**Background**

Owners of in-ground pools want the floor and walls cleaned without standing over them with a pole. Many pools have a booster pump and a separate supply line for a cleaner. We need a pressure-side pool cleaner: a self-travelling machine, driven only by that water, which picks up dirt and carries it until the owner empties it.

**Goals**

- Cover the floor and climb the walls with no steering by the owner, and free itself from walls and corners.
- Travel at 14 to 18 m/min.
- Pick up leaves, and grit and seeds up to 5 mm, and hold 0.5 kg of wet leaves.
- Stir up fine silt beside its path for the pool's filter.
- Let the owner trim its drive and sweeping to suit the pool, empty it by hand, and change worn parts with ordinary hand tools.
- Keep driving after its running surfaces have lost 2.5 mm.

**Constraints**

- Volume: 100,000 a year.
- Supply: 2.2 bar and about 45 l/min, through a 9.5 m floating line that ends in a soft hose of 15 mm bore. A restrictor at the pool wall can lower the pressure. No electricity in the water.
- Size, with hoses and dirt container off: within 500 x 250 x 370 mm.
- Mass: under 3.2 kg dry, without the supply line.
- Environment: chlorinated water, sand, and sun while stored. Nothing hard may rub on the pool's lining.
- Handling: it is lifted out full by its upper parts and set down hard on the pool edge.
- Maker: a plastics moulder. Its moulds have plain slides but no unscrewing or collapsing cores. Assembly is by hand, with no time for adjustment.

---

### What the water must do

Five jobs share 45 l/min: driving, lifting dirt, pushing, sweeping and holding the machine to a wall. I allow 0.8 bar of loss, which leaves 1.4 bar and a jet speed of √(2 × 140,000 / 1000) = 16.7 m/s. I choose two 3.4 mm lifting jets, a 3.5 mm drive jet, and 3 mm each for thrust and sweeping. Together they have 42 mm² and pass 42 l/min at that pressure. The jets nearest the inlet see more pressure, so the total comes close to the supply.

The load cases are these:

- Under water the machine weighs about 540 g, or 5.3 N (estimate).
- Lifted by its upper parts: 50 N sideways at the top.
- Set down on one wheel: 3.4 kg at 3 g, about 100 N.
- All jets blocked: the full 2.2 bar throughout.

### Wheels rather than thrust alone

Jet thrust alone would need the fewest parts. To carry 5.3 N up a wall, though, it needs 5.3 / (2 × 0.9 × 0.14 MPa) = 21 mm² of nozzle, half of all the water. A turbine with a reduction gets far more from one 3.5 mm jet, so wheels drive. A 3 mm thrust nozzle adds 1.8 N and can be aimed 17° each way.

Four wheels in two pairs would meet a wall squarely and stay there. Three wheels always stand on the floor. I put two on the right, at 118 mm ahead of and behind the middle, and one on the left, 134 mm behind the front one. One side meets a wall first while the other drives on, and the machine turns.

### One shaft, two ring gears

The stagger also gives a short drive. A cross shaft lies midway between the front and left axles, 67.2 mm from each. Its ends are 12-tooth pinions of module 0.8, which run in 180-tooth rings inside the wheel rims. That is 15 to 1 in one step.

The drive jet pushes with 2 × 0.9 × 0.14 × 9.6 = 2.4 N at 37 mm. With the vanes turning it partly back, the stalled torque is 0.12 N m. About 0.07 should remain at 450 rpm, or 1.05 N m at the wheels. Climbing needs 5.3 N × 0.085 m = 0.45 N m.

The stainless shaft has 12 mm journals because the 11.8 mm pinion must pass through its bearing. At stall, with one pinion taking everything, the 8 mm neck sees 25 N × 14.5 mm / 50 mm³ = 7 MPa.

The ABS turbine, 84 mm across with 12 vanes, is moulded onto a knurl on the shaft. The bearings are open acetal with stainless balls, since everything runs flooded and without grease.

### Driving the rear wheel as tyres wear

The rear axle is 169 mm from the shaft, too far for a pinion. A gear train would need fixed centres and more teeth in the sand. A 75 mm friction wheel instead sits below and between the right-hand tyres, and a spring presses it up. It reverses the motion twice, so both tyres turn the same way.

The spring gives 1.09 N/mm × 14.5 mm = 16 N, which its lever of 18 to 34 mm turns into 8.4 N at the wheel. The contacts lie 15° off level, so each tyre feels 8.4 / (2 sin 15°) = 16 N. The arm can rise 15 mm, which takes up 3 mm of tyre wear. Its slotted pivot lets the wheel centre itself.

### Lifting dirt into a bag

One central jet would need a carrier across the 57 mm throat, leaving about 21 mm on each side of a 14 mm post. Two jets at the edges leave 29 mm clear in the middle. They blow up a tube that widens from 57 to 69 mm inside, into a zipped mesh bag. A rigid box would add bulk in storage and strain through less area. Two buttons latch the bag's collar in the tube.

A distributor under the deck rings the throat and feeds the lifting jets, the thrust nozzle and the turbine. Its lid carries about 700 N with all jets blocked, so it has long cemented tongues and a screw in its widest span.

### Weight on three tyres

A float of 66 mm diameter on a rear arm keeps the machine upright. Its 4.5 mm wall limits the lift to about 120 g. By estimate the front, left and rear tyres then carry 275, 210 and 55 g. Six grooves on the arm let the owner shift the float.

### Materials and moulds

At 100,000 a year the plastic parts are moulded, except for two shaft spacers cut from tube. ASA serves for the shells, tube and feed pipe in the sun, and ABS for the frame and turbine parts, which lie under them but for the frame's side panel. PVC, which cements well, goes into the distributor, its jets and the float, and acetal where parts run or snap. Clamp plates are stamped from 1.5 mm stainless steel 316. The shaft is turned and its pinions are hobbed. The bag is die-cut mesh, sewn.

Without unscrewing cores, the axles and the feed pipe's M6 hole are tapped after moulding and the wheel screw's thread forms between two slides. The hose nut has three short thread starts that plain cores release. The TPU tyre has one full lip. Twelve lugs on the rim, 2 mm deep in pockets, drive it and keep it on.

Dowels on the frame locate the axles, and saddles in the same moulding hold the shaft bearings. This is meant to leave no gears to set.

### Hoses

There are no cables. The supply hose goes on a 15.5 mm barb, and a nut bites into it behind the bead. A strap from the bag closes round this hose and holds the bag up. A soft tube of 7.5 mm bore feeds the turbine over its cover, tied at both barbs. The sweep hose trails behind with six TPU rings, 31 mm across, that keep it off the lining. An M6 screw throttles it. Bought parts are the hoses with their ties and clip, the bearings, O-rings, metal screws, pivot pin with its clip, zipper and binding tape.

### Assembly and service

1. Cement the jets and lid to the distributor, and screw it under the frame.
2. Fit the feed pipe and vacuum tube, and join them.
3. Lay in the shaft with its bearings, then fit straps, shield, turbine cover and drive tube.
4. Clamp the axles, push on the sand guards, and fit the swing arm.
5. Add the bottom shell, thrust nozzle and wheels.
6. Swing the top cover over the pipes and fix its one screw.
7. Add tail, float, supply hose and bag.

One slotted screw releases a wheel. The bag unzips, or comes off by its two buttons and its strap.

### Check against the brief

- **Speed:** to be tested. 30 rpm gives 16 m/min. The drag of the flooded turbine is poorly known, and full pressure could give 29 to 47 rpm, so the wall restrictor may have to trim it.
- **Supply:** the hose fits and nothing is electric. The flow, about 42 l/min at 1.4 bar, is to be tested.
- **Turning, coverage and getting free of walls and corners:** to be tested.
- **Walls:** missed on slippery ones, and to be tested on the rest. The lifting jets press the wheels on with at most 4.6 N at 1.4 bar. After the thrust jet's help, the tyres must still hold 3.5 N. That asks for a grip of 3.5 / 4.6 = 0.76, more than wet tile or vinyl is likely to give. Before release, closed-cell foam under the front of the top cover must take off underwater weight; how much has to follow from grip measured on wet linings, and it leaves the front and left tyres less load on the floor.
- **Leaves, and grit of 5 mm:** the lift is to be tested; the room for grit is there. The belly clears the floor by 8 mm, and by 5.5 mm after 2.5 mm of wear. Thicker things such as acorns are pushed aside.
- **0.5 kg of leaves:** to be tested; the bag holds about 2.5 litres by estimate.
- **Silt:** swept by the tail; to be tested.
- **Trim:** met, by nozzle, sweep screw and float. The innermost float groove may take nearly 100 N to reach; a longer slit in the arm must ease that before release.
- **Emptying and hand tools:** met for the bag, wheels, tyres, bearings and hoses, with new cable ties for the drive tube. The lifting jets are cemented in, so worn ones need a new distributor.
- **Wear of 2.5 mm:** the arm has travel for 3 mm; the grip is to be tested. The rear tyre is lightly loaded and its friction drive may slip on algae; if it does, the swing arm needs a stiffer spring.
- **Size:** met, at 453 x 232 x 325 mm with the float fully out.
- **Mass:** about 2.9 kg by estimate; to be weighed.
- **Lining:** met on a flat floor, where tyres, rings and a foam scrubber touch it. Wheels and float are soft toward walls too. The domed acetal wheel screws stand 3.3 mm outside the tyres' flat faces and would rub on a wall alongside, so a soft ridge 6 mm high runs round each tyre; 2.5 mm of wear still leaves it 3.5 mm. The PVC float reaches up to 45 mm behind the rear tyre, so a soft TPU cap, pressed into its tube, covers the end. The cap reaches 60° round from the float's axis, and beyond about 55° the left tyre meets a wall first. Missed at a sharp break of slope, where the hard belly may rub: before release, narrow soft runners must lie fore and aft on the belly, one on each side of the intake, so that 5 mm grit still passes between them. The runners' depth is to be worked out, because they take from the belly's clearance.
- **Chlorine, sand and sun:** to be tested, above all on the acetal wheels and the frame's ABS side panel, which the ASA shells leave bare.
- **Handling:** to be tested. 50 N at the vacuum tube's top puts 50 × 154 / 6,700 = 1.15 MPa on its foot, and 100 N on one wheel puts 100 × 25 / 91 = 27 MPa on its axle.
- **Moulds and assembly:** met for the moulds, with plain slides. Gears that need no setting aren't shown yet: 0.3 mm of backlash lets their centres lie 0.3 / (2 tan 20°) = 0.4 mm too far apart, but the pinion's root clearance allows only 0.26 mm. Too close, the teeth overlap less. The tolerances of frame, dowels, axles and bearings must be added up against both.

The model doesn't have three of these changes yet: it still lacks the foam under the top cover, the longer slit in the float arm and the belly runners.

design.py (build123d, millimetres) builds the pieces and their assembly, and ends with product, the parts list, where each made piece names the folder of its shop programs. Its other words: bodies: what moves as one, the first standing still; joins: how the copies of a body hold; joints: a tree, each at 0 in the pose drawn; holds_by: the pair that keeps a setting, or hand, or load; flexible: thin and springy; stops: copies that meet at the end of a range; couples: gears, screws, belts and cables; rolls: how it runs on the floor; springs: their two ends; order: each copy with the way it comes from, and how far; show: about six seconds of the product at work; comes_out: pulls right out; slack: loose by nature, but captive; along: threaded on before the wire is fixed; tube: a soft hose that may be pinched shut; in_place: wound, tied or threaded where it sits; yearly: how many are made in a year; spec: the ratings, loads, sizes and flows of such a product; turn: leaves its place by turning; drives: what moves each axis; tools: tool points with their payload. Part 1 of 3:

FILE: design.py
"""Pressure-side pool cleaner: a water turbine drives three wheels, two jets lift dirt into a bag, and a tail sweeps the floor."""
import functools
import math
from bisect import bisect

from build123d import *

# x runs forward and y to the left.
# The leader hose is cut short: the rest of the 9.5 m supply line, with the backup valve, swivels, floats and wall fitting, is left out

# Moulding
WALL, DRAFT = 2.5, 1
BOSS_D, BOSS_H, PILOT_D, CLEAR_D = 8.6, 10, 3.3, 4.5  # for 4.2 mm thread-forming screws
SMALL_BOSS_D, SMALL_PILOT_D, SMALL_CLEAR_D = 7.2, 2.7, 3.8  # for 3.5 mm screws

# Drive train
TYRE_R, TYRE_W, TRACK = 85, 24, 110  # TRACK: from the middle to a tyre's outer face
AXLE_Z, FRONT_X, REAR_X = TYRE_R, 118, -118
MODULE, RING_TEETH, PINION_TEETH, SHIFT, PRESSURE_ANGLE = 0.8, 180, 12, 0.4, 20  # contact ratio 1.46; the pinion's whole tip passes the bearing
RING_BACKLASH, PINION_BACKLASH, RING_ADDENDUM, RING_DEDENDUM, RING_FACE = 0.25, 0.05, 0.92, 1.5, 8  # addendum and dedendum in modules
MESH = MODULE * (RING_TEETH - PINION_TEETH) / 2
SHAFT_X = FRONT_X - MESH
LEFT_X = SHAFT_X - MESH
IDLER_X, IDLER_Z, IDLER_R, IDLER_RIBS = 0, 53, 37.5, 90

# Wheels and axles: z runs outward from the tyre's outer face
RIM_R, TYRE_LIP_R, TYRE_STRETCH = 77, 74.5, 1
TYRE_RIDGE_R, TYRE_RIDGE_W, TYRE_RIDGE_H = 77, 3, 6  # a soft ridge on the tyre's outer face keeps the wheel screw off walls, even after 2.5 mm of wear
RIM_LUGS, RIM_LUG_W, RIM_LUG_H, RIM_LUG_Z = 12, 11, 2, -6.4  # lugs round the rim stand in pockets of the tyre: they drive it and keep it on
FACE_Z, FACE_T, RIM_Z, HUB_Z, HUB_R, WHEEL_RIBS = -4, 3, -21.5, -23, 15.5, 12
BEARING_BORE, BEARING_D, BEARING_W, BEARING_PRESS = 13, 25, 7, 0.08
BEARING_Z = (HUB_Z, FACE_Z - 0.3 - BEARING_W)
PETAL_H, IDLER_PETAL_SCALE = 0.9, (0.5, 3.5)  # the small wheel's swirl: scale, and a shift outward
PETALS = [([(-38, 49), (-17, 60), (6, 62), (18, 58), (22, 46), (17, 29), (9, 21)], [(5, 22), (-4, 33), (-20, 44)]),
          ([(-59, 17), (-53, 33), (-43, 43), (-30, 42), (-21, 34), (-21, 28)], [(-26, 26), (-42, 23)])]  # clockwise: outer edge, inner edge
WHEEL_TURN = {"front": -46, "rear": 0, "left": 42, "idler": 20}
STUB_D, STUB_END_Z, SHOULDER_Z = BEARING_BORE - 0.06, FACE_Z - 0.1, HUB_Z - 0.2  # a slip fit, so that a wheel comes off by hand
WHEEL_THREAD, WHEEL_PITCH, WHEEL_SCREW_L, THREAD_END, TAP_DEPTH = 8, 1.25, 20, 3, 21  # M8
WASHER_D, WASHER_T, SCREW_HEAD_D, SCREW_HEAD_H = 27, 1.9, 21, 5.5
BLOCK_W, BLOCK_L, BLOCK_H, BLOCK_Y, BLOCK_PITCH = 28, 18.4, 8, 67, 15
DOWEL_D, DOWEL_H, DOWEL_PLAY = 7.2, 2.5, 0.15  # two hollow dowels on the deck locate each axle, and with it the gear's centres
LAND_D, LAND_FLATS, LAND_Z = 16.4, 14.4, -26  # the sand guard's seat
GUARD_R, GUARD_STEP_R, GUARD_Z, GUARD_T, GUARD_NOTCH_R = 70, 56, -21, 2.2, 6.8
PLATE_T, PLATE_W, PLATE_CORNER = 1.5, 16, 2

# Swing axle
PIVOT_X, PIVOT_D, PIVOT_L, SWING_Y, SWING_W, SWING_T, SWING_RANGE = -34, 5, 26, -68, 16.8, 4, 8
SWING_LIFT, SWING_FLOAT = 15, 1.5  # the small wheel rises to follow 3 mm of tyre wear, and floats fore and aft to bear on both tyres
SWING_DRAW = math.hypot(IDLER_X - PIVOT_X, SWING_LIFT) - (IDLER_X - PIVOT_X)  # how far the arm draws out along its slot as it rises
PIVOT_GROOVE_Z, CLIP_BORE, CLIP_D, CLIP_T = 23.6, 3.2, 7, 0.6  # DIN 6799
SPRING_X, SPRING_Y, SWING_TAIL_X = -52, -67, -66
SPRING_D, SPRING_WIRE, SPRING_COILS, SPRING_FREE = 10, 1, 11, 38

# Turbine and shaft
SHAFT_D, JOURNAL_D, NECK_D, PINION_D = 12.5, 12, 8, MODULE * (PINION_TEETH + 2 + 2 * SHIFT)
SHAFT_END, PINION_Y, NECK_Y, JOURNAL_Y = 97, 87.5, 76, 66
SHAFT_BEARING_D, SHAFT_BEARING_W, SADDLE_Y = 24, 6, 71  # size 6901
STRAP_L, STRAP_W, STRAP_PITCH = 50, 10, 40
TURBINE_Y, TURBINE_R, TURBINE_W, TURBINE_HUB_D, TURBINE_HUB_L, VANES = -48, 42, 20, 18.5, 24, 12
SPACER_D, SPACER_WALL, END_PLAY = 16, 1.5, 0.2
SHORT_SPACER = SADDLE_Y - SHAFT_BEARING_W / 2 + TURBINE_Y - TURBINE_HUB_L / 2 - END_PLAY
LONG_SPACER = SADDLE_Y - SHAFT_BEARING_W / 2 - TURBINE_Y - TURBINE_HUB_L / 2 - END_PLAY
HOOD_R, HOOD_W, HOOD_STEP_Z, HOOD_LUGS = 46.5, 33, 118, [(70, -26), (-1, -57)]
JET_X, ELBOW_Z, ELBOW_D, ELBOW_SPIGOT_D, ELBOW_REACH = SHAFT_X + 37, 138, 10.5, 8, 22
ELBOW_BORE, ELBOW_BARB_BORE, SOCKET_D, SOCKET_H = 5.5, 5.2, 12.5, 6  # the elbow is cemented in a socket of the turbine cover
NOZZLE_TIP_Z, NOZZLE_TIP_D, NOZZLE_LAND = 110, 5.6, 1.5  # a short, converging nozzle under the socket
SHIELD_W, SHIELD_Z, SHIELD_HEAD, SHIELD_SCREW_Y, SHIELD_PITCH = 25, 96, (46, 15), 57, 36

# Body: a trapezoid in plan, given at the right and at the left side
HALF_W, NOSE_X, TAIL_X, CORNER_R = 80, (149, 79), (-172, -60), 6.5
SEAM_Z, BAND_Z, CHINE_Z, KEEL_Z, SHELL_T, LIP_H = 103, 110, 65, 8, 3, 3
TUBE_X, TUBE_Y, PIPE_X = -26, -10, -93
SHOULDER = [(-82, 158), (-72, 162), (-55, 162), (-30, 156), (0, 153), (30, 152), (55, 149), (72, 143), (82, 138)]  # y, z
CREST = [(-140, 141), (-115, 163), (-90, 172), (-60, 174), (-26, 174), (20, 175), (45, 171), (70, 158), (95, 138), (115, 118), (150, 80)]  # x, z
SPINE_HALF_W = [(-140, 24), (-100, 32), (-60, 35), (0, 33), (40, 27), (80, 20), (120, 13), (150, 10)]  # x, half width
SPINE_Y = [(-140, -24), (-100, -20), (-26, -10), (50, -15), (150, -19)]  # x, y
SPINE_H, MOUND_R, MOUND_H, MOUND_Z, WAIST_L, WAIST_DIP, WAIST_ROLL, BLEND = 24, 55, 31, 175, 55, 18, 26, 16
VALLEY, VALLEY_W = [(-10, 0), (0, 0), (30, 3), (60, 6.5), (90, 8), (115, 5), (150, 0)], 8  # on each side of the spine, down the nose: x, depth
OPENING_D, SLOT_W, SLOT_Z = 78, 33, 137
POST_AT, POST_Z, POST_D, POST_TIP_H, COVER_WELL_D = (30.5, -19), 163, 15, 9, 7.2
LIP_END = 16  # the lip stops short of the rear wall, so that the cover swings off forward
MOUTH_D, THROAT_D = 70, 57
SHELL_POSTS, WELL_Z, WELL_D = [(26, -2), (18, 52), (-99, -52)], 66, 9.5
KEEL_DRAINS, DRAIN_D = (-60, 45), 8
PANEL_X, PANEL_Z = (-46, 26), 26
THRUST_Z, THRUST_WINDOW = 60, (27, 43)

# Frame
DECK_Z, DECK_INSET, RIB_H = AXLE_Z - BLOCK_H / 2, 4.2, 10
UNDER_Z = DECK_Z - WALL
DRAINS = [(-27, 41, 37, 14), (-59, 41, 11, 14), (-72, 39, 6, 10), (-52, 62, 9, 12), (7, 63, 11, 14)]  # x, y, length, width
DECK_RIBS = [((26, -8), (26, 72)), ((74, -29), (74, 60)), ((-72.5, 52), (26, 52)), ((74, -12), (113, -12)), ((74, -28), (120, -28)), ((110.5, -52), (130.5, -52)),
             ((-132, -34), (-84, -60)), ((-84, -59), (-84, -74))]
AXLE_RIB_ENDS = [-28, -52, -37.5, -45.5, 52, 52]  # y of the rib under each axle screw

# Water path
DUCT_Z, DUCT_TOP_Z, DUCT_R, DUCT_T, COLUMN_D, COLUMN_BORE = 41, 57, 42.5, 3, 25, 19.2  # the distributor
DUCT_EARS, EAR_T = [(-76, 21), (-80, -42), (14, 18)], 4
TONGUE_H, TONGUE_T, GLUE_GAP, STAY_AT = 6, 1.6, 0.04, (-74, TUBE_Y)  # the lid is cemented by two tongues, and screwed to a stay in its widest span
JET_R, JET_LOBE_D, JET_D, JET_SPIGOT_D, JET_H = 21.5, 14, 9, 7, 14
VENTURI_BORE, TURBINE_BORE, THRUST_BORE, SWEEP_BORE = 3.4, 3.5, 3, 3
SEAL_CORD, SEAL_GAP, GLAND_H, PIPE_SEAL_BORE, NOZZLE_SEAL_BORE = 2, 1.6, 3.2, 18, 7  # O-rings squeezed 20 %
BALL_X, BALL_D, SPOUT_D, SPOUT_L, THRUST_PITCH, RETAINER_W, RETAINER_T, AIM = -112, 12, 7, 27, 28, 22, 3.5, 17
DRIVE_BARB_AT, DRIVE_BARB_Z, DRIVE_TUBE_D, DRIVE_TUBE_BORE = (-60, -33), 84, 11, 7.5
BARB_L, BARB_SHANK_D, BARB_RIDGE_D, BARB_NOSE_L = 14, 7.9, 9.1, 5  # at both ends of the drive tube, with a tie behind each ridge
DRIVE_TUBE_PATH = [(*DRIVE_BARB_AT, ELBOW_Z), (-28, -70, 155), (0, TURBINE_Y, ELBOW_Z)]  # the handles of its bend
TUBE_ROWS = [(31, DECK_Z), (34, 172), (36.3, 196), (37, 235)]  # r, z
TUBE_TOP, LUG_R, LUG_D, LUG_T, LATCH_Z, LATCH_D = TUBE_ROWS[-1][1], 41.5, 14, 4, 205, 19
RELIEF_H, ARROW, SWOOSH, SWOOSH_W = 0.4, [(-2, 227), (2, 227), (0, 232)], [(17, 223), (25, 225.5), (31, 229)], 1.6  # above each latch button: x from the axis, z
THUMB_R, THUMB_DEPTH, THUMB_Z = 30, 1.1, 214  # the hollow that lets a thumb press the button in
LUGS = [(TUBE_X + LUG_R * math.cos(math.radians(a)), TUBE_Y + LUG_R * math.sin(math.radians(a))) for a in (0, 120, 240)]
WEB_X, WEB_Z, PIPE_WEB_T, TUBE_WEB_T, WEB_SCREWS = -74, (179, 235), 4.5, 8.5, (187, 229)
PIPE_D, PIPE_STEP_Z, PIPE_BARB_Z, PIPE_TOP, PIPE_BARB_D, SPIGOT_D, SPIGOT_Z, FOOT_PITCH = 19.5, 290, 308, 325, 15.5, 18.6, 70, 44
PIPE_BEAD_H = 0.5
BRANCH_Z, BRANCH_D, BRANCH_L, SWEEP_BARB_L, BRANCH_BORE = 217, 16, 26, 16, 7
THROTTLE_X, THROTTLE_BOSS, THROTTLE_HEAD_Y, THROTTLE_L = -111, 13.5, -27, 16
THROTTLE_BORE, THROTTLE_TAP, THROTTLE_DRILL = 4.2, 17, 18.6  # the M6 screw closes this bore as its head seats
FLOAT_X, FLOAT_Z, FLOAT_L, FLOAT_R, FLOAT_T, FLOAT_BORE = -184, 265, 58, 33, 4.5, (10.4, 11.5)  # bore: at the girth, at the tip
FLOAT_FULLNESS, FLOAT_TUBE_R, FLOAT_LAP = 1.2, 9.5, 6  # the wall trims the float's lift, so that all three tyres bear under water
FLOAT_CAP_T, FLOAT_CAP_Z, FLOAT_CAP_STEM, FLOAT_CAP_BORE = 2, 40, 14, 5  # the soft cap covers the float from this height above its girth
ARM_L, ARM_ROOT_D, ARM_D, ARM_GROOVE_D, ARM_GROOVES, ARM_PITCH = 80, 11.2, 10.6, 9.5, 6, 3.5
GUSSET_R, GUSSET_T, PIPE_RIB_H, WEB_PIP = 10, 2.8, 2, (6, 0.5, 211)  # the pip on the web: diameter, depth, z
ARM_BORE, ARM_BORE_L, ARM_SLIT, BEAD_D, BEAD_Z = 6.6, 69, (34, 2), 9.7, 20  # the float's bead clicks into the slit arm's grooves
ARM_OVAL = (9.2, 10.8)  # width, height: the ridges fade out toward the slit, so that the round bead meets them only where the prongs give

# Bag collar and bag. The bag lies in a plane of its own: u runs forward from the vacuum tube, v is the height
FLANGE_T, COLLAR_TOP, SLEEVE_R, RING_R, TAB_W, TAB_T, BUTTON_H = 3, 270, 34, 37.5, 22, 2, 0.8
CLOTH_T, NECK_TOP, HEM_H = 1, 316, 8
TAPE_T, TAPE_LEG = 0.6, 8  # 19 mm tape, folded over both seam allowances
BAG_YAW, BAG_OFFSET, BAG_LEAN, BAG_FOOT_Z, BAG_SINK = 7, 7, 10, 303, 3
BAG_ROWS = [  # dart u, v; rim u, v; height of the right panel, of the left panel
    (-33, 290, 33, 290, 27, 41), (-33, 304, 33, 304, 27, 41), (-33, 318, 33, 318, 27, 40), (-40, 340, 34, 340, 31, 39), (-48, 375, 35, 382, 36, 36),
    (-58, 412, 28, 439, 38, 30), (-70, 442, 8, 503, 39, 26), (-80, 457, -31, 563, 39, 22), (-85, 460, -86, 601, 39, 20), (-89, 460, -150, 613, 38, 19),
    (-92, 458, -213, 609, 36, 18), (-93, 455, -259, 604, 34, 17), (-92, 450, -254, 555, 35, 17), (-86, 440, -245, 490, 36, 16), (-74, 415, -234, 425, 35, 14),
    (-62, 384, -224, 384, 30, 12), (-55, 361, -217, 364, 20, 8), (-52, 348, -211, 352, 9, 4), (-51, 340, -208, 346, -1, -1)]
BAG_EDGE = [(42, 317), (43, 345), (44, 382), (37, 441), (17, 507), (-24, 571), (-82, 612), (-150, 627), (-205, 619), (-277, 625)]
BAG_BACK = [(-277, 625), (-263, 555), (-254, 490), (-243, 425), (-231, 372), (-216, 330)]
BAG_FOOT = [(-216, 330), (-200, 336), (-90, 333), (-44, 317)]
ZIP_X, ZIP_GAP, ZIP_W, ZIP_PITCH = -182, 5, 20, 4.5
STRAP_AT, STRAP_LEG, STRAP_WIDTH, STRAP_FOLD_R, STRAP_TILT = (-167, 626), 43, 15, 1, -8

# Hoses
LEADER_D, LEADER_BORE, NUT_Z, NUT_H, NUT_FLATS = 20.5, 15, 316, 15, 25
NUT_ROOT_D, NUT_CREST_D, NUT_LEAD, NUT_STARTS, NUT_THREAD_Z = 21.3, 20.1, 6, 3, 2.8  # the thread draws the nut down and bites into the hose behind the barb's bead
LEADER_PATH, LEADER_FREE = [(PIPE_X, TUBE_Y, 340), (-101, -5, 410), (-128, -3, 475)], 350  # up to the tie collar; the length beyond it
TIE_STATION, TIE_L, TIE_D, TIE_FLANGE_D, TIE_FLANGE_T, LOOP_W = ((-192, -6.5, 533), 185, 35), 34, 23.5, 26.5, 2.5, 25
SWEEP_D, SWEEP_HOSE_BORE, SWEEP_RIBS = 14, 9.5, 10
SWEEP_DROP = [(-172, -11, 207), (-200, -13, 187), (-223, -16, 155), (-239, -19, 112), (-254, -20, 72)]
RING_STATIONS = [((-297, -18, 27), 178, -27), ((-402, 47, 16), 106, 0), ((-348, 147, 16), 28, 0),
                 ((-228, 127, 16), -42, 0), ((-198, 7, 16), -108, 0), ((-275, -95, 22), -150, 3)]  # place, heading, climb
TIP_STATION = ((-387, -140, 25), -161, 0)
WEAR_D, WEAR_W, WEAR_BORE, HOSE_COLLAR_D, HOSE_COLLAR_L, COLLAR_GAP = 31, 10, 15, 20.5, 21, 0.3
SCRUBBER_D, SCRUBBER_L, TIP_D, TIP_T, TIP_L = 50, 62, 19, 2.5, 18


# ---------------------------------------------------------------- features

def slope(degrees):
    return math.tan(math.radians(degrees))


def polar(r, degrees):
    return r * math.cos(math.radians(degrees)), r * math.sin(math.radians(degrees))


def outline(points, plane=Plane.XY, radius=0):
    """A closed sketch of straight lines."""
    with BuildSketch(plane) as sketch:
        Polygon(*points, align=None)
        if radius:
            fillet(sketch.vertices(), radius)
    return sketch.sketch


def turn(points, at=Plane.XY, mode=Mode.ADD):
    """Revolves (r, z) points about the normal of a plane."""
    revolve(outline(points, Plane(at.origin, x_dir=at.x_dir, z_dir=-at.y_dir)), Axis(at.origin, at.z_dir), mode=mode)


def peg(root, tip, d, draft=DRAFT, mode=Mode.ADD):
    """A round boss or core pin, d across at its root."""
    way = Vector(tip) - Vector(root)
    plane, r = Plane(root, z_dir=way), d / 2
    add(Solid.make_cone(r, r - way.length * slope(draft), way.length, plane) if draft else Solid.make_cylinder(r, way.length, plane), mode=mode)


def hole(mouth, end, d, draft=0):
    peg(mouth, end, d, draft, Mode.SUBTRACT)


def pad(x, y, length, width, z0, z1, radius=0, angle=0, draft=DRAFT, mode=Mode.ADD, on=Plane.XY):
    """A rectangular pad, rib or pocket that narrows from z0 toward z1."""
    sections = []
    for z, less in ((z0, 0), (z1, abs(z1 - z0) * slope(draft))):
        with BuildSketch(on.offset(z)) as section, Locations((x, y)):
            if radius:
                RectangleRounded(length - 2 * less, width - 2 * less, radius - less, rotation=angle)
            else:
                Rectangle(length - 2 * less, width - 2 * less, rotation=angle)
        sections.append(section.sketch)
    loft(sections, ruled=True, mode=mode)


def rib(a, b, z0, z1, t=2):
    pad((a[0] + b[0]) / 2, (a[1] + b[1]) / 2, math.dist(a, b), t, z0, z1, angle=math.degrees(math.atan2(b[1] - a[1], b[0] - a[0])))


def teardrop(a, ra, b, rb, z=0):
    """Two circles and their common tangents."""
    way = math.degrees(math.atan2(b[1] - a[1], b[0] - a[0]))
    spread = math.degrees(math.acos((ra - rb) / math.dist(a, b)))
    on_a, on_b = ([Vector(c) + Vector(polar(r, way + k)) for k in turns] for c, r, turns in ((a, ra, (spread, 180, -spread)), (b, rb, (-spread, 0, spread))))
    with BuildSketch(Plane.XY.offset(z)) as sketch:
        with BuildLine():
            ThreePointArc(*on_a)
            Line(on_a[2], on_b[0])
            ThreePointArc(*on_b)
            Line(on_b[2], on_a[0])
        make_face()
    return sketch.sketch


def hose(path, d, bore, ribs=0):
    """A length of hose along a path, plain or ribbed."""
    with BuildPart() as part:
        with BuildSketch(Plane(path @ 0, z_dir=path % 0)):
            if ribs:
                with BuildLine():
                    for k in range(ribs):
                        ThreePointArc(*(polar(d / 2 - dip, (k + step) * 360 / ribs) for step, dip in ((0, 0.6), (0.5, 0), (1, 0.6))))
                make_face()
            else:
                Circle(d / 2)
            Circle(bore / 2, mode=Mode.SUBTRACT)
        sweep(path=path, transition=Transition.TRANSFORMED)
    return part.part


def helical_ridge(r, height, foot, crest, lead, angle=360):
    """Up to one turn of a right-handed ridge or groove about z, standing on the radius r and sunk 0.2 into it; a negative height points inward."""
    sunk = r - math.copysign(0.2, height)
    section = outline([(sunk, -foot / 2), (r, -foot / 2), (r + height, -crest / 2), (r + height, crest / 2), (r, foot / 2), (sunk, foot / 2)], Plane.XZ)
    return Solid.sweep(section.face(), Edge.make_helix(lead, lead * angle / 360, r), is_frenet=True)


def curve(rows, x):
    """The value at x on a smooth curve through (x, value) rows."""
    k = min(max(bisect([r[0] for r in rows], x) - 1, 0), len(rows) - 2)
    rate = [(rows[j][1] - rows[i][1]) / (rows[j][0] - rows[i][0]) for i, j in ((max(k - 1, 0), k + 1), (k, min(k + 2, len(rows) - 1)))]
    (x0, a), (x1, b) = rows[k:k + 2]
    h = x1 - x0
    t = min(max((x - x0) / h, 0), 1)
    return (1 + 2 * t) * (1 - t) ** 2 * a + t * (1 - t) ** 2 * h * rate[0] + t * t * (3 - 2 * t) * b + t * t * (t - 1) * h * rate[1]


def blend(a, b, size=BLEND):
    """The higher of two surfaces, with a fillet where they meet."""
    return max(a, b) + max(size - abs(a - b), 0) ** 3 / (6 * size ** 2)


def arch(s, fullness, crop):
    """A superelliptic arch, 1 high at s = 0, cropped so that it meets its walls (s = 1) at an edge."""
    rise, foot = ((1 - abs(v * crop) ** fullness) ** (1 / fullness) for v in (s, 1))
    return (rise - foot) / (1 - foot)


def faired(net):
    """A net of points with its sharpest bends eased along both directions."""
    for _ in range(2):
        net = list(zip(*([row[0], *((a + b * 2 + c) / 4 for a, b, c in zip(row, row[1:], row[2:])), row[-1]] for row in net)))
    return net


def skin(net, depth, inward):
    """A surface lofted through rows of points and moved by depth along its normals, on the side that inward points to."""
    rows = []
    for i, row in enumerate(net):
        before, after = net[max(i - 1, 0)], net[min(i + 1, len(net) - 1)]
        normals = [(row[min(j + 1, len(row) - 1)] - row[max(j - 1, 0)]).cross(after[j] - before[j]).normalized() for j in range(len(row))]
        side = math.copysign(depth, depth * normals[len(row) // 2].dot(Vector(inward)))
        rows.append([p + n * side for p, n in zip(row, normals)])
    return Face.make_surface_from_array_of_points(rows, tol=0.05, min_deg=3, max_deg=3)


# ---------------------------------------------------------------- body

def plan_ends(y):
    t = (y + HALF_W) / (2 * HALF_W)
    return TAIL_X[0] + t * (TAIL_X[1] - TAIL_X[0]), NOSE_X[0] + t * (NOSE_X[1] - NOSE_X[0])


def plan(inset, z):
    """The body's outline seen from above."""
    with BuildSketch(Plane.XY.offset(z)) as sketch:
        Polygon((TAIL_X[0], -HALF_W), (NOSE_X[0], -HALF_W), (NOSE_X[1], HALF_W), (TAIL_X[1], HALF_W), align=None)
        if inset:
            offset(amount=-inset, kind=Kind.INTERSECTION)
        fillet(sketch.vertices(), max(CORNER_R - inset, 2.5))
    return sketch.sketch


def cover_height(x, y, s):
    """Two shoulders with a waist between the wheels, a spine between two valleys along the middle, and a mound round the vacuum tube."""
    waist = math.exp(-((x - TUBE_X) / WAIST_L) ** 2) * (WAIST_DIP * min(max(10 - y, 0) / 55, 1) ** 2 + WAIST_ROLL * (max(-48 - y, 0) / 32) ** 3)
    shoulder = BAND_Z + (curve(SHOULDER, y) - BAND_Z - waist) * arch(s, 3.3 - 0.9 * y / HALF_W, 0.96)
    spine = curve(CREST, x) - SPINE_H * (abs(y - curve(SPINE_Y, x)) / curve(SPINE_HALF_W, x)) ** 3.5
    mound = MOUND_Z - MOUND_H * (math.hypot(x - TUBE_X, y - TUBE_Y) / MOUND_R) ** 6
    end_slope = BAND_Z - 4 + 100 * arch(s, 3.5, 0.96)
    valley = max(curve(VALLEY, x), 0) * math.exp(-((abs(y - curve(SPINE_Y, x)) - curve(SPINE_HALF_W, x)) / VALLEY_W) ** 2) * arch(s, 6, 0.9) ** 2
    return blend(shoulder, -blend(-blend(spine, mound), -end_slope)) - valley


def belly_height(x, y, s):
    rear, front = plan_ends(y)
    lean = y / HALF_W
    rise = arch((x - TUBE_X) / (front - TUBE_X), 2.35 + 0.45 * lean, 0.9) if x > TUBE_X else arch((TUBE_X - x) / (TUBE_X - rear), 3.1 + 0.8 * lean, 0.95)
    return CHINE_Z - (CHINE_Z - KEEL_Z - 2 * lean ** 6) * rise


@functools.cache
def body_net(height, across, along):
    net = []
    for i in range(across + 1):
        y = (HALF_W + 1) * (2 * i / across - 1)
        rear, front = plan_ends(y)
        spots = [1.003 * (0.3 * t + 0.7 * math.sin(t * math.pi / 2)) for t in (2 * j / along - 1 for j in range(along + 1))]
        net.append([Vector(x, y, height(x, y, s)) for s in spots for x in [(rear + front + s * (front - rear)) / 2]])
    return faired(net)


@functools.cache
def cover_body(inset):
    """The top cover as a solid; with an inset, the room inside it."""
    with BuildPart() as part:
        extrude(plan(inset, SEAM_Z), 90, taper=DRAFT)
        add(Solid.extrude(skin(body_net(cover_height, 54, 84), inset, (0, 0, -1)), (0, 0, -120)), mode=Mode.INTERSECT)
    return part.part


@functools.cache
def hull_body(inset):
    """The bottom shell as a solid; with an inset, the room inside it."""
    with BuildPart() as part:
        extrude(plan(inset, SEAM_Z), -SEAM_Z, taper=DRAFT)
        add(Solid.extrude(skin(body_net(belly_height, 12, 48), inset, (0, 0, 1)), (0, 0, 120)), mode=Mode.INTERSECT)
    return part.part


@functools.cache
def cover_opening():
    """The round opening for the vacuum tube and the slot for the feed pipe."""
    with BuildPart() as part:
        peg((TUBE_X, TUBE_Y, 155), (TUBE_X, TUBE_Y, 195), OPENING_D, -DRAFT)
        with BuildSketch(Plane.YZ.offset(TUBE_X)):
            Polygon(*((TUBE_Y + side * (SLOT_W / 2 + flare), z) for side, flare, z in ((-1, 0, SLOT_Z), (1, 0, SLOT_Z), (1, 1.5, 195), (-1, 1.5, 195))), align=None)
            fillet(vertices().group_by(Axis.Y)[0], 11)
        extrude(amount=-130)
    return part.part


def make_top_cover():
    with BuildPart() as room:
        add(cover_body(SHELL_T))
        peg((*POST_AT, POST_Z), (*POST_AT, 190), COVER_WELL_D + 4, -DRAFT, Mode.SUBTRACT)
    with BuildPart() as part:
        add(cover_body(0))
        add(room.part, mode=Mode.SUBTRACT)
        extrude(plan(SHELL_T / 2, SEAM_Z), LIP_H + 0.3, taper=DRAFT, mode=Mode.SUBTRACT)  # rebate for the bottom shell's lip
        add(cover_opening(), mode=Mode.SUBTRACT)
        hole((*POST_AT, POST_Z + WALL), (*POST_AT, 190), COVER_WELL_D, -DRAFT)
        hole((*POST_AT, POST_Z), (*POST_AT, POST_Z + WALL), SMALL_CLEAR_D)
    return part.part


@functools.cache
def side_notches():
    """Open-topped notches in the bottom shell for the axles, the shaft and the frame's side panel."""
    notches = [(FRONT_X, -1, 22), (REAR_X, -1, 22), (LEFT_X, 1, 22), (SHAFT_X, -1, 13), (SHAFT_X, 1, 13)]
    cuts = [(x - w / 2, x + w / 2, AXLE_Z - w / 2, side, w / 2 - 1) for x, side, w in notches] + [(PANEL_X[0] - 0.3, PANEL_X[1] + 0.3, PANEL_Z - 0.4, -1, 0.8)]
    with BuildPart() as part:
        for x0, x1, z, side, radius in cuts:
            flare = (BAND_Z - z) * slope(DRAFT)
            with BuildSketch(Plane.XZ.offset(-side * HALF_W)):
                Polygon((x0, z), (x1, z), (x1 + flare, BAND_Z), (x0 - flare, BAND_Z), align=None)
                fillet(vertices().group_by(Axis.Y)[0], radius)
            extrude(amount=6.5, both=True)
    return part.part


def thrust_window():
    with BuildPart() as part:
        pad(TUBE_Y, THRUST_Z, *THRUST_WINDOW, -92, -150, 9, draft=-DRAFT, on=Plane.YZ)
    return part.part


def intake_and_wells(grow, mode):
    """The intake funnel and the three screw wells, grown by a wall."""
    lid_z = DUCT_Z - DUCT_T
    turn([(0, 0), (MOUTH_D / 2 + 4 + grow, 0), (MOUTH_D / 2 + grow, KEEL_Z + 2), (THROAT_D / 2 + 1.5 + grow, KEEL_Z + 14), (THROAT_D / 2 + grow, lid_z), (0, lid_z)], Plane((TUBE_X, TUBE_Y, 0)), mode)
    for x, y in SHELL_POSTS:
        peg((x, y, WELL_Z - SHELL_T + grow), (x, y, 0), WELL_D + 1.7 * grow, -DRAFT, mode)


def make_bottom_shell():
    with BuildPart() as room:
        add(hull_body(SHELL_T))
        intake_and_wells(SHELL_T, Mode.SUBTRACT)
    with BuildPart() as lip:
        extrude(plan(SHELL_T / 2 + 0.25, SEAM_Z), LIP_H, taper=DRAFT)
        extrude(plan(SHELL_T, SEAM_Z), LIP_H, mode=Mode.SUBTRACT)
        extrude(outline([(plan_ends(y)[0] + x, y) for x, y in ((-20, -90), (LIP_END, -90), (LIP_END, 90), (-20, 90))], Plane.XY.offset(SEAM_Z)), LIP_H, mode=Mode.SUBTRACT)
    with BuildPart() as part:
        add(hull_body(0))
        add(room.part, mode=Mode.SUBTRACT)
        add(lip.part)
        intake_and_wells(0, Mode.SUBTRACT)
        for x, y in SHELL_POSTS:
            hole((x, y, WELL_Z - SHELL_T), (x, y, WELL_Z), CLEAR_D)
        for y in KEEL_DRAINS:
            hole((TUBE_X, y, 0), (TUBE_X, y, 20), DRAIN_D, DRAFT)
        add(side_notches(), mode=Mode.SUBTRACT)
        add(thrust_window(), mode=Mode.SUBTRACT)
    return part.part


AXLES = [(FRONT_X, -1), (REAR_X, -1), (LEFT_X, 1)]
AXLE_SCREWS = [(x + k * BLOCK_PITCH / 2, side * BLOCK_Y) for x, side in AXLES for k in (-1, 1)]
STRAP_SCREWS = [(SHAFT_X + k * STRAP_PITCH / 2, side * SADDLE_Y) for side in (-1, 1) for k in (-1, 1)]
SHIELD_SCREWS = [(SHAFT_X + k * SHIELD_PITCH / 2, SHIELD_SCREW_Y) for k in (-1, 1)]
FOOT_SCREWS = [(PIPE_X, TUBE_Y + k * FOOT_PITCH / 2) for k in (-1, 1)]
DECK_SCREWS = AXLE_SCREWS + LUGS + HOOD_LUGS + FOOT_SCREWS
STRAP_Z = AXLE_Z + SHAFT_BEARING_D / 2
PANEL_Y, PIVOT_LUG_Y, SWING_TOP = SWING_Y - SWING_W / 2 - 0.2, SWING_Y + SWING_W / 2 + 0.2, IDLER_Z + SWING_T / 2


def cradle(radius, y0, y1, top=STRAP_Z):
    """A U-shaped room along the shaft, open upward."""
    flare = (top - AXLE_Z) * slope(DRAFT)
    with BuildSketch(Plane.XZ.offset(-y1)) as section, Locations((SHAFT_X, AXLE_Z)):
        Circle(radius)
        Polygon((-radius, 0), (radius, 0), (radius + flare, top - AXLE_Z), (-radius - flare, top - AXLE_Z), align=None)
    return Solid.extrude(section.sketch.face(), (0, y0 - y1, 0))


def make_frame():
    trough_r, trough_y = SPACER_D / 2 + 1.5, TURBINE_Y + HOOD_W / 2 - WALL
    with BuildPart() as part:
        # Deck with its skirt and ribs
        extrude(plan(DECK_INSET, DECK_Z), -RIB_H - WALL, taper=DRAFT)
        extrude(plan(DECK_INSET + WALL, DECK_Z).moved(Location((0, 0, -WALL - RIB_H))), RIB_H, taper=DRAFT, mode=Mode.SUBTRACT)
        for a, b in DECK_RIBS:
            rib(a, b, UNDER_Z, UNDER_Z - RIB_H)
        for (x, y), end in zip(AXLE_SCREWS, AXLE_RIB_ENDS):
            rib((x, math.copysign(HALF_W - DECK_INSET - WALL / 2, y)), (x, end), UNDER_Z, UNDER_Z - RIB_H)
        peg((TUBE_X, TUBE_Y, UNDER_Z), (TUBE_X, TUBE_Y, DUCT_TOP_Z), THROAT_D + 2 * WALL + 0.8)
        # Trough under the shaft, and the two bearing saddles
        with BuildSketch(Plane.XZ.offset(-SADDLE_Y)), Locations((SHAFT_X, AXLE_Z)):
            Circle(trough_r + WALL)
            with Locations((0, DECK_Z - AXLE_Z)):
                Rectangle(40, 40, align=(Align.CENTER, Align.MAX), mode=Mode.INTERSECT)
        extrude(amount=2 * SADDLE_Y)
        for side in (-1, 1):
            pad(SHAFT_X, side * SADDLE_Y, SHAFT_BEARING_D + 2 * WALL + 0.6, STRAP_W, DECK_Z, STRAP_Z, draft=0.6)
            with BuildPart(mode=Mode.PRIVATE) as belly:
                pad(SHAFT_X, side * SADDLE_Y, SHAFT_BEARING_D + 2 * WALL + 0.6, STRAP_W, DECK_Z, AXLE_Z - 16, draft=0.6)
                peg((SHAFT_X, -HALF_W, AXLE_Z), (SHAFT_X, HALF_W, AXLE_Z), SHAFT_BEARING_D + 2 * WALL + 0.4, 0, Mode.INTERSECT)
            add(belly.part)
        # Bosses and posts
        for x, y in STRAP_SCREWS:
            peg((x, y, DECK_Z), (x, y, STRAP_Z), BOSS_D)
            rib((x, y), (x + math.copysign(7, SHAFT_X - x), y), DECK_Z, STRAP_Z)
        for x, y in SHIELD_SCREWS:
            peg((x, y, DECK_Z), (x, y, SHIELD_Z - WALL), BOSS_D)
        for x, y in DECK_SCREWS:
            peg((x, y, UNDER_Z), (x, y, UNDER_Z - BOSS_H), BOSS_D)
        for spots, z in ((SHELL_POSTS, WELL_Z), (DUCT_EARS, DUCT_TOP_Z)):
            for x, y in spots:
                peg((x, y, UNDER_Z), (x, y, z), BOSS_D + 0.4)
        peg((*POST_AT, DECK_Z), (*POST_AT, POST_Z - POST_TIP_H), POST_D)
        peg((*POST_AT, POST_Z - POST_TIP_H), (*POST_AT, POST_Z), SMALL_BOSS_D + 0.6)
        for x, side in AXLES:
            for k in (-1, 1):
                pad(x + k * (BLOCK_W / 2 + 1.3), side * (BLOCK_Y + 3), 2, 10, DECK_Z, DECK_Z + 3)
            pad(x, side * (BLOCK_Y - BLOCK_L / 2 - 1.2), BLOCK_W - 12, 2, DECK_Z, DECK_Z + 3)
        for x, y in AXLE_SCREWS:
            r = DOWEL_D / 2
            turn([(CLEAR_D / 2 - 0.1, 0), (r, 0), (r - 0.02, DOWEL_H - 0.4), (r - 0.4, DOWEL_H), (CLEAR_D / 2 - 0.05, DOWEL_H)], Plane((x, y, DECK_Z)))
        for x, y in LUGS:
            way = Vector(x - TUBE_X, y - TUBE_Y).normalized()
            with BuildSketch(Plane((x, y, DECK_Z), x_dir=way, z_dir=(0, 0, 1))):
                Circle(LUG_D / 2 + 1.8)
                Circle(LUG_D / 2 + 0.3, mode=Mode.SUBTRACT)
                split(bisect_by=Plane.YZ.offset(3.5))
            extrude(amount=2)
        # Side panel, pivot lug, spring cup and stop for the swing axle
        panel_x, panel_l = sum(PANEL_X) / 2, PANEL_X[1] - PANEL_X[0] + 2 * (DECK_Z - PANEL_Z) * slope(0.6)
        for z in (SEAM_Z - 0.3, PANEL_Z):
            pad(panel_x, PANEL_Y - 1.5, panel_l, 3.6, DECK_Z, z, draft=0.6)
        pad(panel_x, PANEL_Y + 1, panel_l - 1, 4, DECK_Z, UNDER_Z - RIB_H, draft=0.6)
        pad(PIVOT_X, PIVOT_LUG_Y + 1.5, 20, 3.6, UNDER_Z, IDLER_Z - 7, draft=0.6)
        peg((SPRING_X, SPRING_Y, UNDER_Z), (SPRING_X, SPRING_Y, UNDER_Z - 3), SPRING_D + 4.6)
        hole((SPRING_X, SPRING_Y, UNDER_Z - 3), (SPRING_X, SPRING_Y, UNDER_Z), SPRING_D + 1.2, 2)
        stop_x, stop_z, _ = Vector(SWING_TAIL_X + 3 - PIVOT_X, SWING_T / 2).rotate(Axis.Z, -SWING_RANGE)
        pad(PIVOT_X + stop_x + 1.1, SWING_Y - 1, 2.9, 12, UNDER_Z, IDLER_Z + stop_z)
        half, top = STUB_D / 2 + SWING_FLOAT + 1, IDLER_Z + SWING_LIFT + STUB_D / 2 + 0.5
        with BuildSketch(Plane.XZ.offset(-SWING_Y)):
            Polygon((IDLER_X - half - 1.3, 0), (IDLER_X + half + 1.3, 0), (IDLER_X + half, top), (IDLER_X - half, top), align=None)
            fillet(vertices().group_by(Axis.Y)[-1], STUB_D / 2)
        extrude(amount=SWING_W, mode=Mode.SUBTRACT)
        hole((PIVOT_X, -HALF_W - 5, IDLER_Z), (PIVOT_X, PIVOT_LUG_Y + 4, IDLER_Z), PIVOT_D + 0.15)
        # Rooms for the shaft and its bearings
        add(cradle(trough_r, -HALF_W, HALF_W), mode=Mode.SUBTRACT)
        for side in (-1, 1):
            with BuildPart(mode=Mode.PRIVATE) as seat:
                pad(SHAFT_X, side * SADDLE_Y, 40, SHAFT_BEARING_W + 0.25, AXLE_Z - 13, STRAP_Z, draft=-0.6)
                add(cradle(SHAFT_BEARING_D / 2, -HALF_W, HALF_W), mode=Mode.INTERSECT)
            add(seat.part, mode=Mode.SUBTRACT)
        # Windows and holes
        pad(SHAFT_X, TURBINE_Y, 2 * (HOOD_R - WALL), 2 * (trough_y - TURBINE_Y), DECK_Z, UNDER_Z - RIB_H, 1, draft=-DRAFT, mode=Mode.SUBTRACT)
        hole((TUBE_X, TUBE_Y, DECK_Z), (TUBE_X, TUBE_Y, DUCT_TOP_Z), THROAT_D, -0.6)
        hole((PIPE_X, TUBE_Y, DECK_Z), (PIPE_X, TUBE_Y, UNDER_Z), COLUMN_D - 0.3)
        hole((*DRIVE_BARB_AT, DECK_Z), (*DRIVE_BARB_AT, UNDER_Z), DRIVE_TUBE_D)
        pad(BALL_X - 6, TUBE_Y, 26, 24, UNDER_Z, UNDER_Z - RIB_H, draft=-DRAFT, mode=Mode.SUBTRACT)
        for x, y, length, width in DRAINS:
            pad(x, y, length, width, DECK_Z, UNDER_Z, 1.5, draft=0, mode=Mode.SUBTRACT)
        hole((*POST_AT, UNDER_Z), (*POST_AT, POST_Z - POST_TIP_H - WALL), POST_D - 2 * WALL, DRAFT)
        hole((*POST_AT, POST_Z), (*POST_AT, POST_Z - POST_TIP_H), SMALL_PILOT_D + 0.1, 0.6)
        for spots, z in ((STRAP_SCREWS, STRAP_Z), (SHIELD_SCREWS, SHIELD_Z - WALL), (DECK_SCREWS, UNDER_Z - BOSS_H), (SHELL_POSTS, WELL_Z), (DUCT_EARS, DUCT_TOP_Z)):
            for x, y in spots:
                hole((x, y, z), (x, y, DECK_Z), PILOT_D + 0.15, 0.6)
    return part.part


# ---------------------------------------------------------------- wheels and axles

def flank_angle(r, teeth, extra):
    """Half the angle of an involute tooth at radius r, made thicker by extra."""
    pitch_r, alpha = MODULE * teeth / 2, math.radians(PRESSURE_ANGLE)
    roll = math.acos(min(pitch_r * math.cos(alpha) / r, 1))
    thickness = MODULE * (math.pi / 2 + 2 * SHIFT * math.tan(alpha)) + extra
    return math.degrees(thickness / (2 * pitch_r) + math.tan(alpha) - alpha - math.tan(roll) + roll)


def ring_gear(z):
    """The room inside the ring gear at height z. The teeth are straight where the pinion runs, and have draft only behind it."""
    less = max(z - RIM_Z - RING_FACE, 0) * slope(0.6)
    tip, root = (MODULE * (RING_TEETH / 2 + SHIFT + depth) - less for depth in (-RING_ADDENDUM, RING_DEDENDUM))
    corners = [(r, side * flank_angle(r, RING_TEETH, RING_BACKLASH - 2.2 * less)) for r, side in ((tip, -1), (root, -1), (root, 1), (tip, 1))]
    return outline([polar(r, a + k * 360 / RING_TEETH) for k in range(RING_TEETH) for r, a in corners], Plane.XY.offset(z))


def petal_outline(outer, inner, scale, rise):
    """One blade of the swirl at a height above the wheel's face; its edges are bevelled at 45 degrees."""
    ring = [Vector(p) * scale[0] + Vector(p).normalized() * scale[1] for p in outer + inner]
    ring = [p + (ring[(k + 1) % len(ring)] - ring[k - 1]).cross(Vector(0, 0, 1)).normalized() * rise for k, p in enumerate(ring)]
    with BuildSketch(Plane.XY.offset(FACE_Z + rise)) as sketch:
        with BuildLine():
            Spline(*ring[:len(outer) + 1])
            Spline(*ring[len(outer):], ring[0])
        make_face()
    return sketch.sketch


def wheel_face(scale, rib_r):
    """Hub with two bearing seats, ribs behind the face and the raised swirl on it."""
    back = FACE_Z - FACE_T
    peg((0, 0, back), (0, 0, HUB_Z), 2 * HUB_R)
    with BuildPart(mode=Mode.PRIVATE) as fin:
        pad((HUB_R - 1 + rib_r) / 2, 0, rib_r - HUB_R + 1, 1.9, back, HUB_Z + 2, draft=0.6)
        extrude(outline([(0, back), (rib_r, back), (rib_r, back - 1), (HUB_R, HUB_Z + 2), (0, HUB_Z + 2)], Plane.XZ), 2, both=True, mode=Mode.INTERSECT)
    with PolarLocations(0, WHEEL_RIBS):
        add(fin.part)
    for petal in PETALS:
        leaf = loft([petal_outline(*petal, scale, rise) for rise in (0, PETAL_H)], ruled=True, mode=Mode.PRIVATE)
        with PolarLocations(0, 3):
            add(leaf)
    seat, step = (BEARING_D - BEARING_PRESS) / 2, BEARING_D / 2 - 1.2
    inner, outer = BEARING_Z[0] + BEARING_W, BEARING_Z[1]
    turn([(0, HUB_Z), (seat + 0.5, HUB_Z), (seat, HUB_Z + 0.5), (seat, inner), (step, inner), (step - 0.1, outer), (seat, outer), (seat, FACE_Z - 0.5), (seat + 0.5, FACE_Z), (0, FACE_Z)], mode=Mode.SUBTRACT)


def rim_lugs(r, play, mode):
    """The lugs round the wheel's face, standing on the radius r; with some play, the tyre's pockets for them."""
    with BuildPart(mode=Mode.PRIVATE) as lug:
        turn([(r - 0.5, FACE_Z), (r + RIM_LUG_H - 1, FACE_Z), (r + RIM_LUG_H, FACE_Z - 1.2), (r + RIM_LUG_H, RIM_LUG_Z - play), (r - 0.5, RIM_LUG_Z - play)], Plane.XY.rotated((0, 0, 180)))
        pad(r, 0, 10, RIM_LUG_W + play, RIM_LUG_Z - play, FACE_Z, mode=Mode.INTERSECT)
    with PolarLocations(0, RIM_LUGS):
        add(lug.part, mode=mode)


def make_large_wheel():
    with BuildPart() as part:
        for z in (FACE_Z, RIM_Z):
            peg((0, 0, RIM_LUG_Z), (0, 0, z), 2 * RIM_R, 0.6)
        rim_lugs(RIM_R, 0, Mode.ADD)
        loft([ring_gear(z) for z in (FACE_Z - FACE_T, RIM_Z + RING_FACE, RIM_Z)], ruled=True, mode=Mode.SUBTRACT)
        wheel_face((1, 0), 62)
    return part.part


def make_small_wheel():
    with BuildPart() as part:
        rims = []
        for z, thinner in ((FACE_Z, 0), (RIM_Z, 0.04)):
            r = IDLER_R - (FACE_Z - z) * slope(0.6)
            tooth = ((thinner, 0), (0.3 - thinner, 0), (0.55 - thinner, 0.8), (0.75 + thinner, 0.8))
            rims.append(outline([polar(r - dip, (k + step) * 360 / IDLER_RIBS) for k in range(IDLER_RIBS) for step, dip in tooth], Plane.XY.offset(z)))
        loft(rims, ruled=True)
        hole((0, 0, RIM_Z), (0, 0, FACE_Z - FACE_T), 2 * (IDLER_R - FACE_T), 0.6)
        wheel_face(IDLER_PETAL_SCALE, 30)
    return part.part


def make_tyre():
    bore = RIM_R - TYRE_STRETCH
    with BuildPart() as part:
        with BuildSketch(Plane.XZ):
            Polygon((TYRE_LIP_R, 0), (TYRE_R - 0.25, 0), (TYRE_R, -TYRE_W / 2), (TYRE_R - 0.25, -TYRE_W), (bore + 1, -TYRE_W),
                    (bore + 0.2, RIM_Z), (bore, FACE_Z), (TYRE_LIP_R - 0.2, FACE_Z), align=None)
            fillet([v for v in vertices() if abs(v.X - TYRE_R + 0.25) < 0.01], 2.8)
            fillet([v for v in vertices() if abs(v.X - TYRE_LIP_R) < 0.01], 0.8)
        revolve(axis=Axis.Z)
        a, b = TYRE_RIDGE_R, TYRE_RIDGE_R + TYRE_RIDGE_W
        turn([(a, -0.5), (b, -0.5), (b - 0.4, TYRE_RIDGE_H - 0.8), (b - 1, TYRE_RIDGE_H), (a + 1, TYRE_RIDGE_H), (a + 0.4, TYRE_RIDGE_H - 0.8)])
        rim_lugs(bore, 0.1, Mode.SUBTRACT)
    return part.part

def stub(root_z):
    """The journal for a wheel's two bearings, before it is bored and tapped for the wheel screw."""
    r = STUB_D / 2
    turn([(0, root_z), (r - 0.1, root_z), (r, root_z + 0.1), (r, LAND_Z - 0.1), (LAND_D / 2, LAND_Z), (LAND_D / 2, SHOULDER_Z - 0.03), (r, SHOULDER_Z), (r, STUB_END_Z - 0.6), (r - 0.6, STUB_END_Z), (0, STUB_END_Z)])


def stub_bore(end_z, tapped):
    hole((0, 0, STUB_END_Z), (0, 0, end_z), WHEEL_THREAD - WHEEL_PITCH - 0.05, 0.5)
    hole((0, 0, STUB_END_Z), (0, 0, STUB_END_Z - THREAD_END + 1), WHEEL_THREAD + 0.5, DRAFT)
    if tapped:
        hole((0, 0, STUB_END_Z), (0, 0, STUB_END_Z - TAP_DEPTH), WHEEL_THREAD)


def make_axle(tapped=True):
    block_z, across = BLOCK_Y - TRACK, Plane((0, 0, 0), x_dir=(1, 0, 0), z_dir=(0, -1, 0))
    with BuildPart() as part:
        for side in (-1, 1):
            pad(0, block_z, BLOCK_W, BLOCK_L, 0, side * 1.6, 2, on=across)
            pad(0, block_z + BLOCK_L / 2 - 1.4, BLOCK_W - 4, 2.8, 0, side * BLOCK_H / 2, on=across)
            pad(0, block_z, WALL, BLOCK_L, 0, side * BLOCK_H / 2, on=across)
            pad(0, block_z, BLOCK_PITCH, WALL, 0, side * BLOCK_H / 2, on=across)
            for k in (-1, 1):
                peg((k * BLOCK_PITCH / 2, 0, block_z), (k * BLOCK_PITCH / 2, side * BLOCK_H / 2, block_z), DOWEL_D + 3.6)
                pad(k * BLOCK_PITCH / 2, block_z, WALL, BLOCK_L, 0, side * BLOCK_H / 2, on=across)
        stub(block_z + BLOCK_L / 2 - 0.15)
        turn([(0, LAND_Z - 2.3), (10, LAND_Z - 2.1), (10, LAND_Z - 0.1), (0, LAND_Z)])
        for k in (-1, 1):
            with Locations((0, k * (LAND_FLATS / 2 + 2), LAND_Z)):
                Box(LAND_D, 4, 4, align=(Align.CENTER, Align.CENTER, Align.MIN), mode=Mode.SUBTRACT)
            seat, top = (DOWEL_D + DOWEL_PLAY) / 2, BLOCK_H / 2
            for side in (-1, 1):  # a seat for the dowel in both faces, so that one axle serves left and right
                turn([(0, 0), (CLEAR_D / 2, 0), (CLEAR_D / 2 + 0.02, top - DOWEL_H - 0.2), (seat - 0.02, top - DOWEL_H - 0.2), (seat, top - 0.3), (seat + 0.3, top), (0, top)],
                     Plane((k * BLOCK_PITCH / 2, 0, block_z), x_dir=(0, 0, 1), z_dir=(0, side, 0)), Mode.SUBTRACT)
        stub_bore(block_z + BLOCK_L / 2 + 1, tapped)
    return part.part


def make_sand_guard():
    with BuildPart() as part:
        turn([(0, LAND_Z), (GUARD_STEP_R, LAND_Z), (GUARD_STEP_R + 2, GUARD_Z), (GUARD_R, GUARD_Z), (GUARD_R, GUARD_Z + GUARD_T),
              (GUARD_STEP_R + 0.5, GUARD_Z + GUARD_T), (GUARD_STEP_R - 1.5, LAND_Z + GUARD_T), (0, LAND_Z + GUARD_T)])
        with BuildSketch(Plane.XY.offset(LAND_Z)):
            Circle(LAND_D / 2 - 0.03)
            Rectangle(LAND_D, LAND_FLATS - 0.06, mode=Mode.INTERSECT)
            with Locations((-MESH, 0), (MESH, 0)):
                Circle(GUARD_NOTCH_R)
        extrude(amount=10, mode=Mode.SUBTRACT)
    return part.part


def pivot_slot():
    """The swing axle's slot for the pivot pin, in the small wheel's frame."""
    with BuildSketch(Plane.XY.offset(-SWING_Y - TRACK + SWING_W / 2)) as slot, Locations((PIVOT_X - IDLER_X - SWING_DRAW / 2, 0)):
        SlotCenterToCenter(2 * SWING_FLOAT + SWING_DRAW, PIVOT_D + 0.4)
    return extrude(slot.sketch, -SWING_W, taper=0.5, mode=Mode.PRIVATE)


def make_swing_axle(tapped=True):
    """In the small wheel's frame."""
    z, pivot, across = -SWING_Y - TRACK, PIVOT_X - IDLER_X, Plane((0, 0, 0), x_dir=(1, 0, 0), z_dir=(0, -1, 0))
    ends, eye_r = (pivot - SWING_FLOAT - SWING_DRAW, pivot + SWING_FLOAT), PIVOT_D / 2 + 3
    with BuildPart() as part:
        for side in (-1, 1):
            pad((SWING_TAIL_X - IDLER_X - 4) / 2, -SPRING_Y - TRACK, IDLER_X - SWING_TAIL_X - 4, 11.5, 0, side * SWING_T / 2, 2, on=across)
            with BuildPart(mode=Mode.PRIVATE) as eye:
                with BuildSketch(Plane.XY.offset(z - SWING_W)), Locations((sum(ends) / 2, 0)):
                    SlotCenterToCenter(ends[1] - ends[0], 2 * eye_r)
                extrude(amount=2 * SWING_W)
                pad(pivot, z, 40, SWING_W, 0, side * 2 * eye_r, on=across, mode=Mode.INTERSECT)
            add(eye.part)
        pad(pivot / 2, z, -pivot, WALL, 0, -5, on=across)
        pad((SWING_TAIL_X - IDLER_X + 2) / 2, z, IDLER_X - SWING_TAIL_X - 2, WALL, 0, 10, on=across)
        stub(z - 6.5)
        for angle in (0, 90):
            pad(SPRING_X - IDLER_X, -SPRING_Y - TRACK, SPRING_D - 2 * SPRING_WIRE - 0.8, 1.8, 0, -SWING_T / 2 - 3, angle=angle, draft=4, on=across)
        add(pivot_slot(), mode=Mode.SUBTRACT)
        stub_bore(z - 4, tapped)
    return part.part


def make_swing_spring():
    with BuildPart() as part:
        peg((0, 0, 0), (0, 0, UNDER_Z - SWING_TOP), SPRING_D, 0)
        hole((0, 0, 0), (0, 0, UNDER_Z - SWING_TOP), SPRING_D - 2 * SPRING_WIRE)
    return part.part


def make_wheel_screw():
    """Its M8 thread is moulded between two slides, and runs in the axle's tapped hole."""
    r, shank, depth = SCREW_HEAD_D / 2, WHEEL_THREAD / 2, 0.54 * WHEEL_PITCH
    with BuildPart() as part:
        with BuildSketch(Plane.XZ):
            with BuildLine():
                ThreePointArc((r - 0.05, 1.5), (r * 0.55, SCREW_HEAD_H - 1.1), (0, SCREW_HEAD_H))
                Polyline((0, SCREW_HEAD_H), (0, 0.6), (1.3, 0.6), (1.5, -WHEEL_SCREW_L), (shank - depth - 0.2, -WHEEL_SCREW_L), (shank, depth + 0.2 - WHEEL_SCREW_L), (shank, 2 - THREAD_END),
                         (shank + 0.05, 0), (shank + 1, 0), (shank + 1.2, 1.5), (r - 3.7, 1.2), (r - 3.5, 0), (r, 0), (r - 0.05, 1.5))
            make_face()
        revolve(axis=Axis.Z)
        pad(0, 0, 15, 1.5, SCREW_HEAD_H - 2.4, SCREW_HEAD_H + 1, draft=-3, mode=Mode.SUBTRACT)
        groove = Rot(0, 0, 45) * helical_ridge(shank + 0.02, -depth - 0.02, 0.88 * WHEEL_PITCH, WHEEL_PITCH / 4, WHEEL_PITCH)
        for k in range(-1, round((WHEEL_SCREW_L - THREAD_END) / WHEEL_PITCH)):
            add(Pos(0, 0, 0.1 + k * WHEEL_PITCH - WHEEL_SCREW_L) * groove, mode=Mode.SUBTRACT)
    return part.part


def make_wheel_washer():
    with BuildPart() as part:
        turn([(WHEEL_THREAD / 2 + 0.2, 0), (LAND_D / 2, 0), (LAND_D / 2 + 0.3, 0.5), (WASHER_D / 2, 0.5), (WASHER_D / 2, WASHER_T - 0.6), (WASHER_D / 2 - 0.8, WASHER_T), (WHEEL_THREAD / 2 + 0.2, WASHER_T)])
    return part.part


def bearing_ring(bore, d, width, outer):
    """One ring of an open ball bearing; the outer one carries the balls and their cage, which run in the inner one's groove."""
    a, b = bore / 2, d / 2
    race, z0, z1 = (b - a) * 0.28, width * 0.35, width * 0.65
    with BuildPart() as part:
        if outer:
            turn([(b - race, 0), (b, 0), (b, width), (b - race, width), (b - race, z1), (a + race - 0.65, z1), (a + race - 0.65, z0), (b - race, z0)])
            with Locations((0, 0, width / 2)), PolarLocations((a + b) / 2 + 0.25, 10):
                Cylinder((b - a) / 2 - race + 0.05, width * 0.6)
        else:
            turn([(a, 0), (a + race, 0), (a + race, z0 - 0.05), (a + race - 0.7, z0 - 0.05), (a + race - 0.7, z1 + 0.05), (a + race, z1 + 0.05), (a + race, width), (a, width)])
    return part.part


def make_wheel_bearing_inner():
    return bearing_ring(BEARING_BORE, BEARING_D, BEARING_W, False)


def make_wheel_bearing_outer():
    return bearing_ring(BEARING_BORE, BEARING_D, BEARING_W, True)


def make_shaft_bearing_inner():
    return bearing_ring(JOURNAL_D, SHAFT_BEARING_D, SHAFT_BEARING_W, False)


def make_shaft_bearing_outer():
    return bearing_ring(JOURNAL_D, SHAFT_BEARING_D, SHAFT_BEARING_W, True)


def clamp_plate(length, width, pitch):
    with BuildPart() as part:
        with BuildSketch():
            RectangleRounded(length, width, PLATE_CORNER)
            with GridLocations(pitch, 0, 2, 1):
                Circle(CLEAR_D / 2, mode=Mode.SUBTRACT)
        extrude(amount=PLATE_T)
    return part.part


def make_axle_plate():
    return clamp_plate(BLOCK_W, PLATE_W, BLOCK_PITCH)


def make_bearing_strap():
    return clamp_plate(STRAP_L, STRAP_W, STRAP_PITCH)


# ---------------------------------------------------------------- turbine drive

SHAFT_PROFILE = [(SHAFT_D / 2, JOURNAL_Y - 1), (JOURNAL_D / 2, JOURNAL_Y), (JOURNAL_D / 2, NECK_Y - 1), (NECK_D / 2, NECK_Y + 2), (NECK_D / 2, PINION_Y - 2.5),
                 (PINION_D / 2, PINION_Y + 0.5), (PINION_D / 2, SHAFT_END - 0.6), (PINION_D / 2 - 0.6, SHAFT_END), (0, SHAFT_END)]  # r, z of one end


def make_drive_shaft():
    """Along z, with a pinion cut on each end."""
    root, tip = MODULE * (PINION_TEETH / 2 + SHIFT - 1.25), PINION_D / 2
    with BuildPart() as part:
        turn([(r, -z) for r, z in reversed(SHAFT_PROFILE)] + SHAFT_PROFILE)
        flank = [(r, 180 / PINION_TEETH - flank_angle(r, PINION_TEETH, -PINION_BACKLASH)) for r in (4.55, 4.9, 5.4, tip + 0.05)]
        with BuildSketch(Plane.XY.offset(NECK_Y + 5)) as gaps:
            with BuildSketch(mode=Mode.PRIVATE) as gap:
                with BuildLine():
                    for side in (-1, 1):
                        Spline(*(polar(r, side * a) for r, a in flank))
                    ThreePointArc(polar(flank[0][0], -flank[0][1]), (root, 0), polar(*flank[0]))
                    Polyline(polar(flank[-1][0], -flank[-1][1]), (tip + 1, 0), polar(*flank[-1]))
                make_face()
            with PolarLocations(0, PINION_TEETH, start_angle=180 / PINION_TEETH):
                add(gap.sketch)
        for z in (0, -SHAFT_END - NECK_Y - 5):
            extrude(gaps.sketch.moved(Location((0, 0, z))), SHAFT_END - NECK_Y - 5, dir=(0, 0, 1), mode=Mode.SUBTRACT)
    return part.part
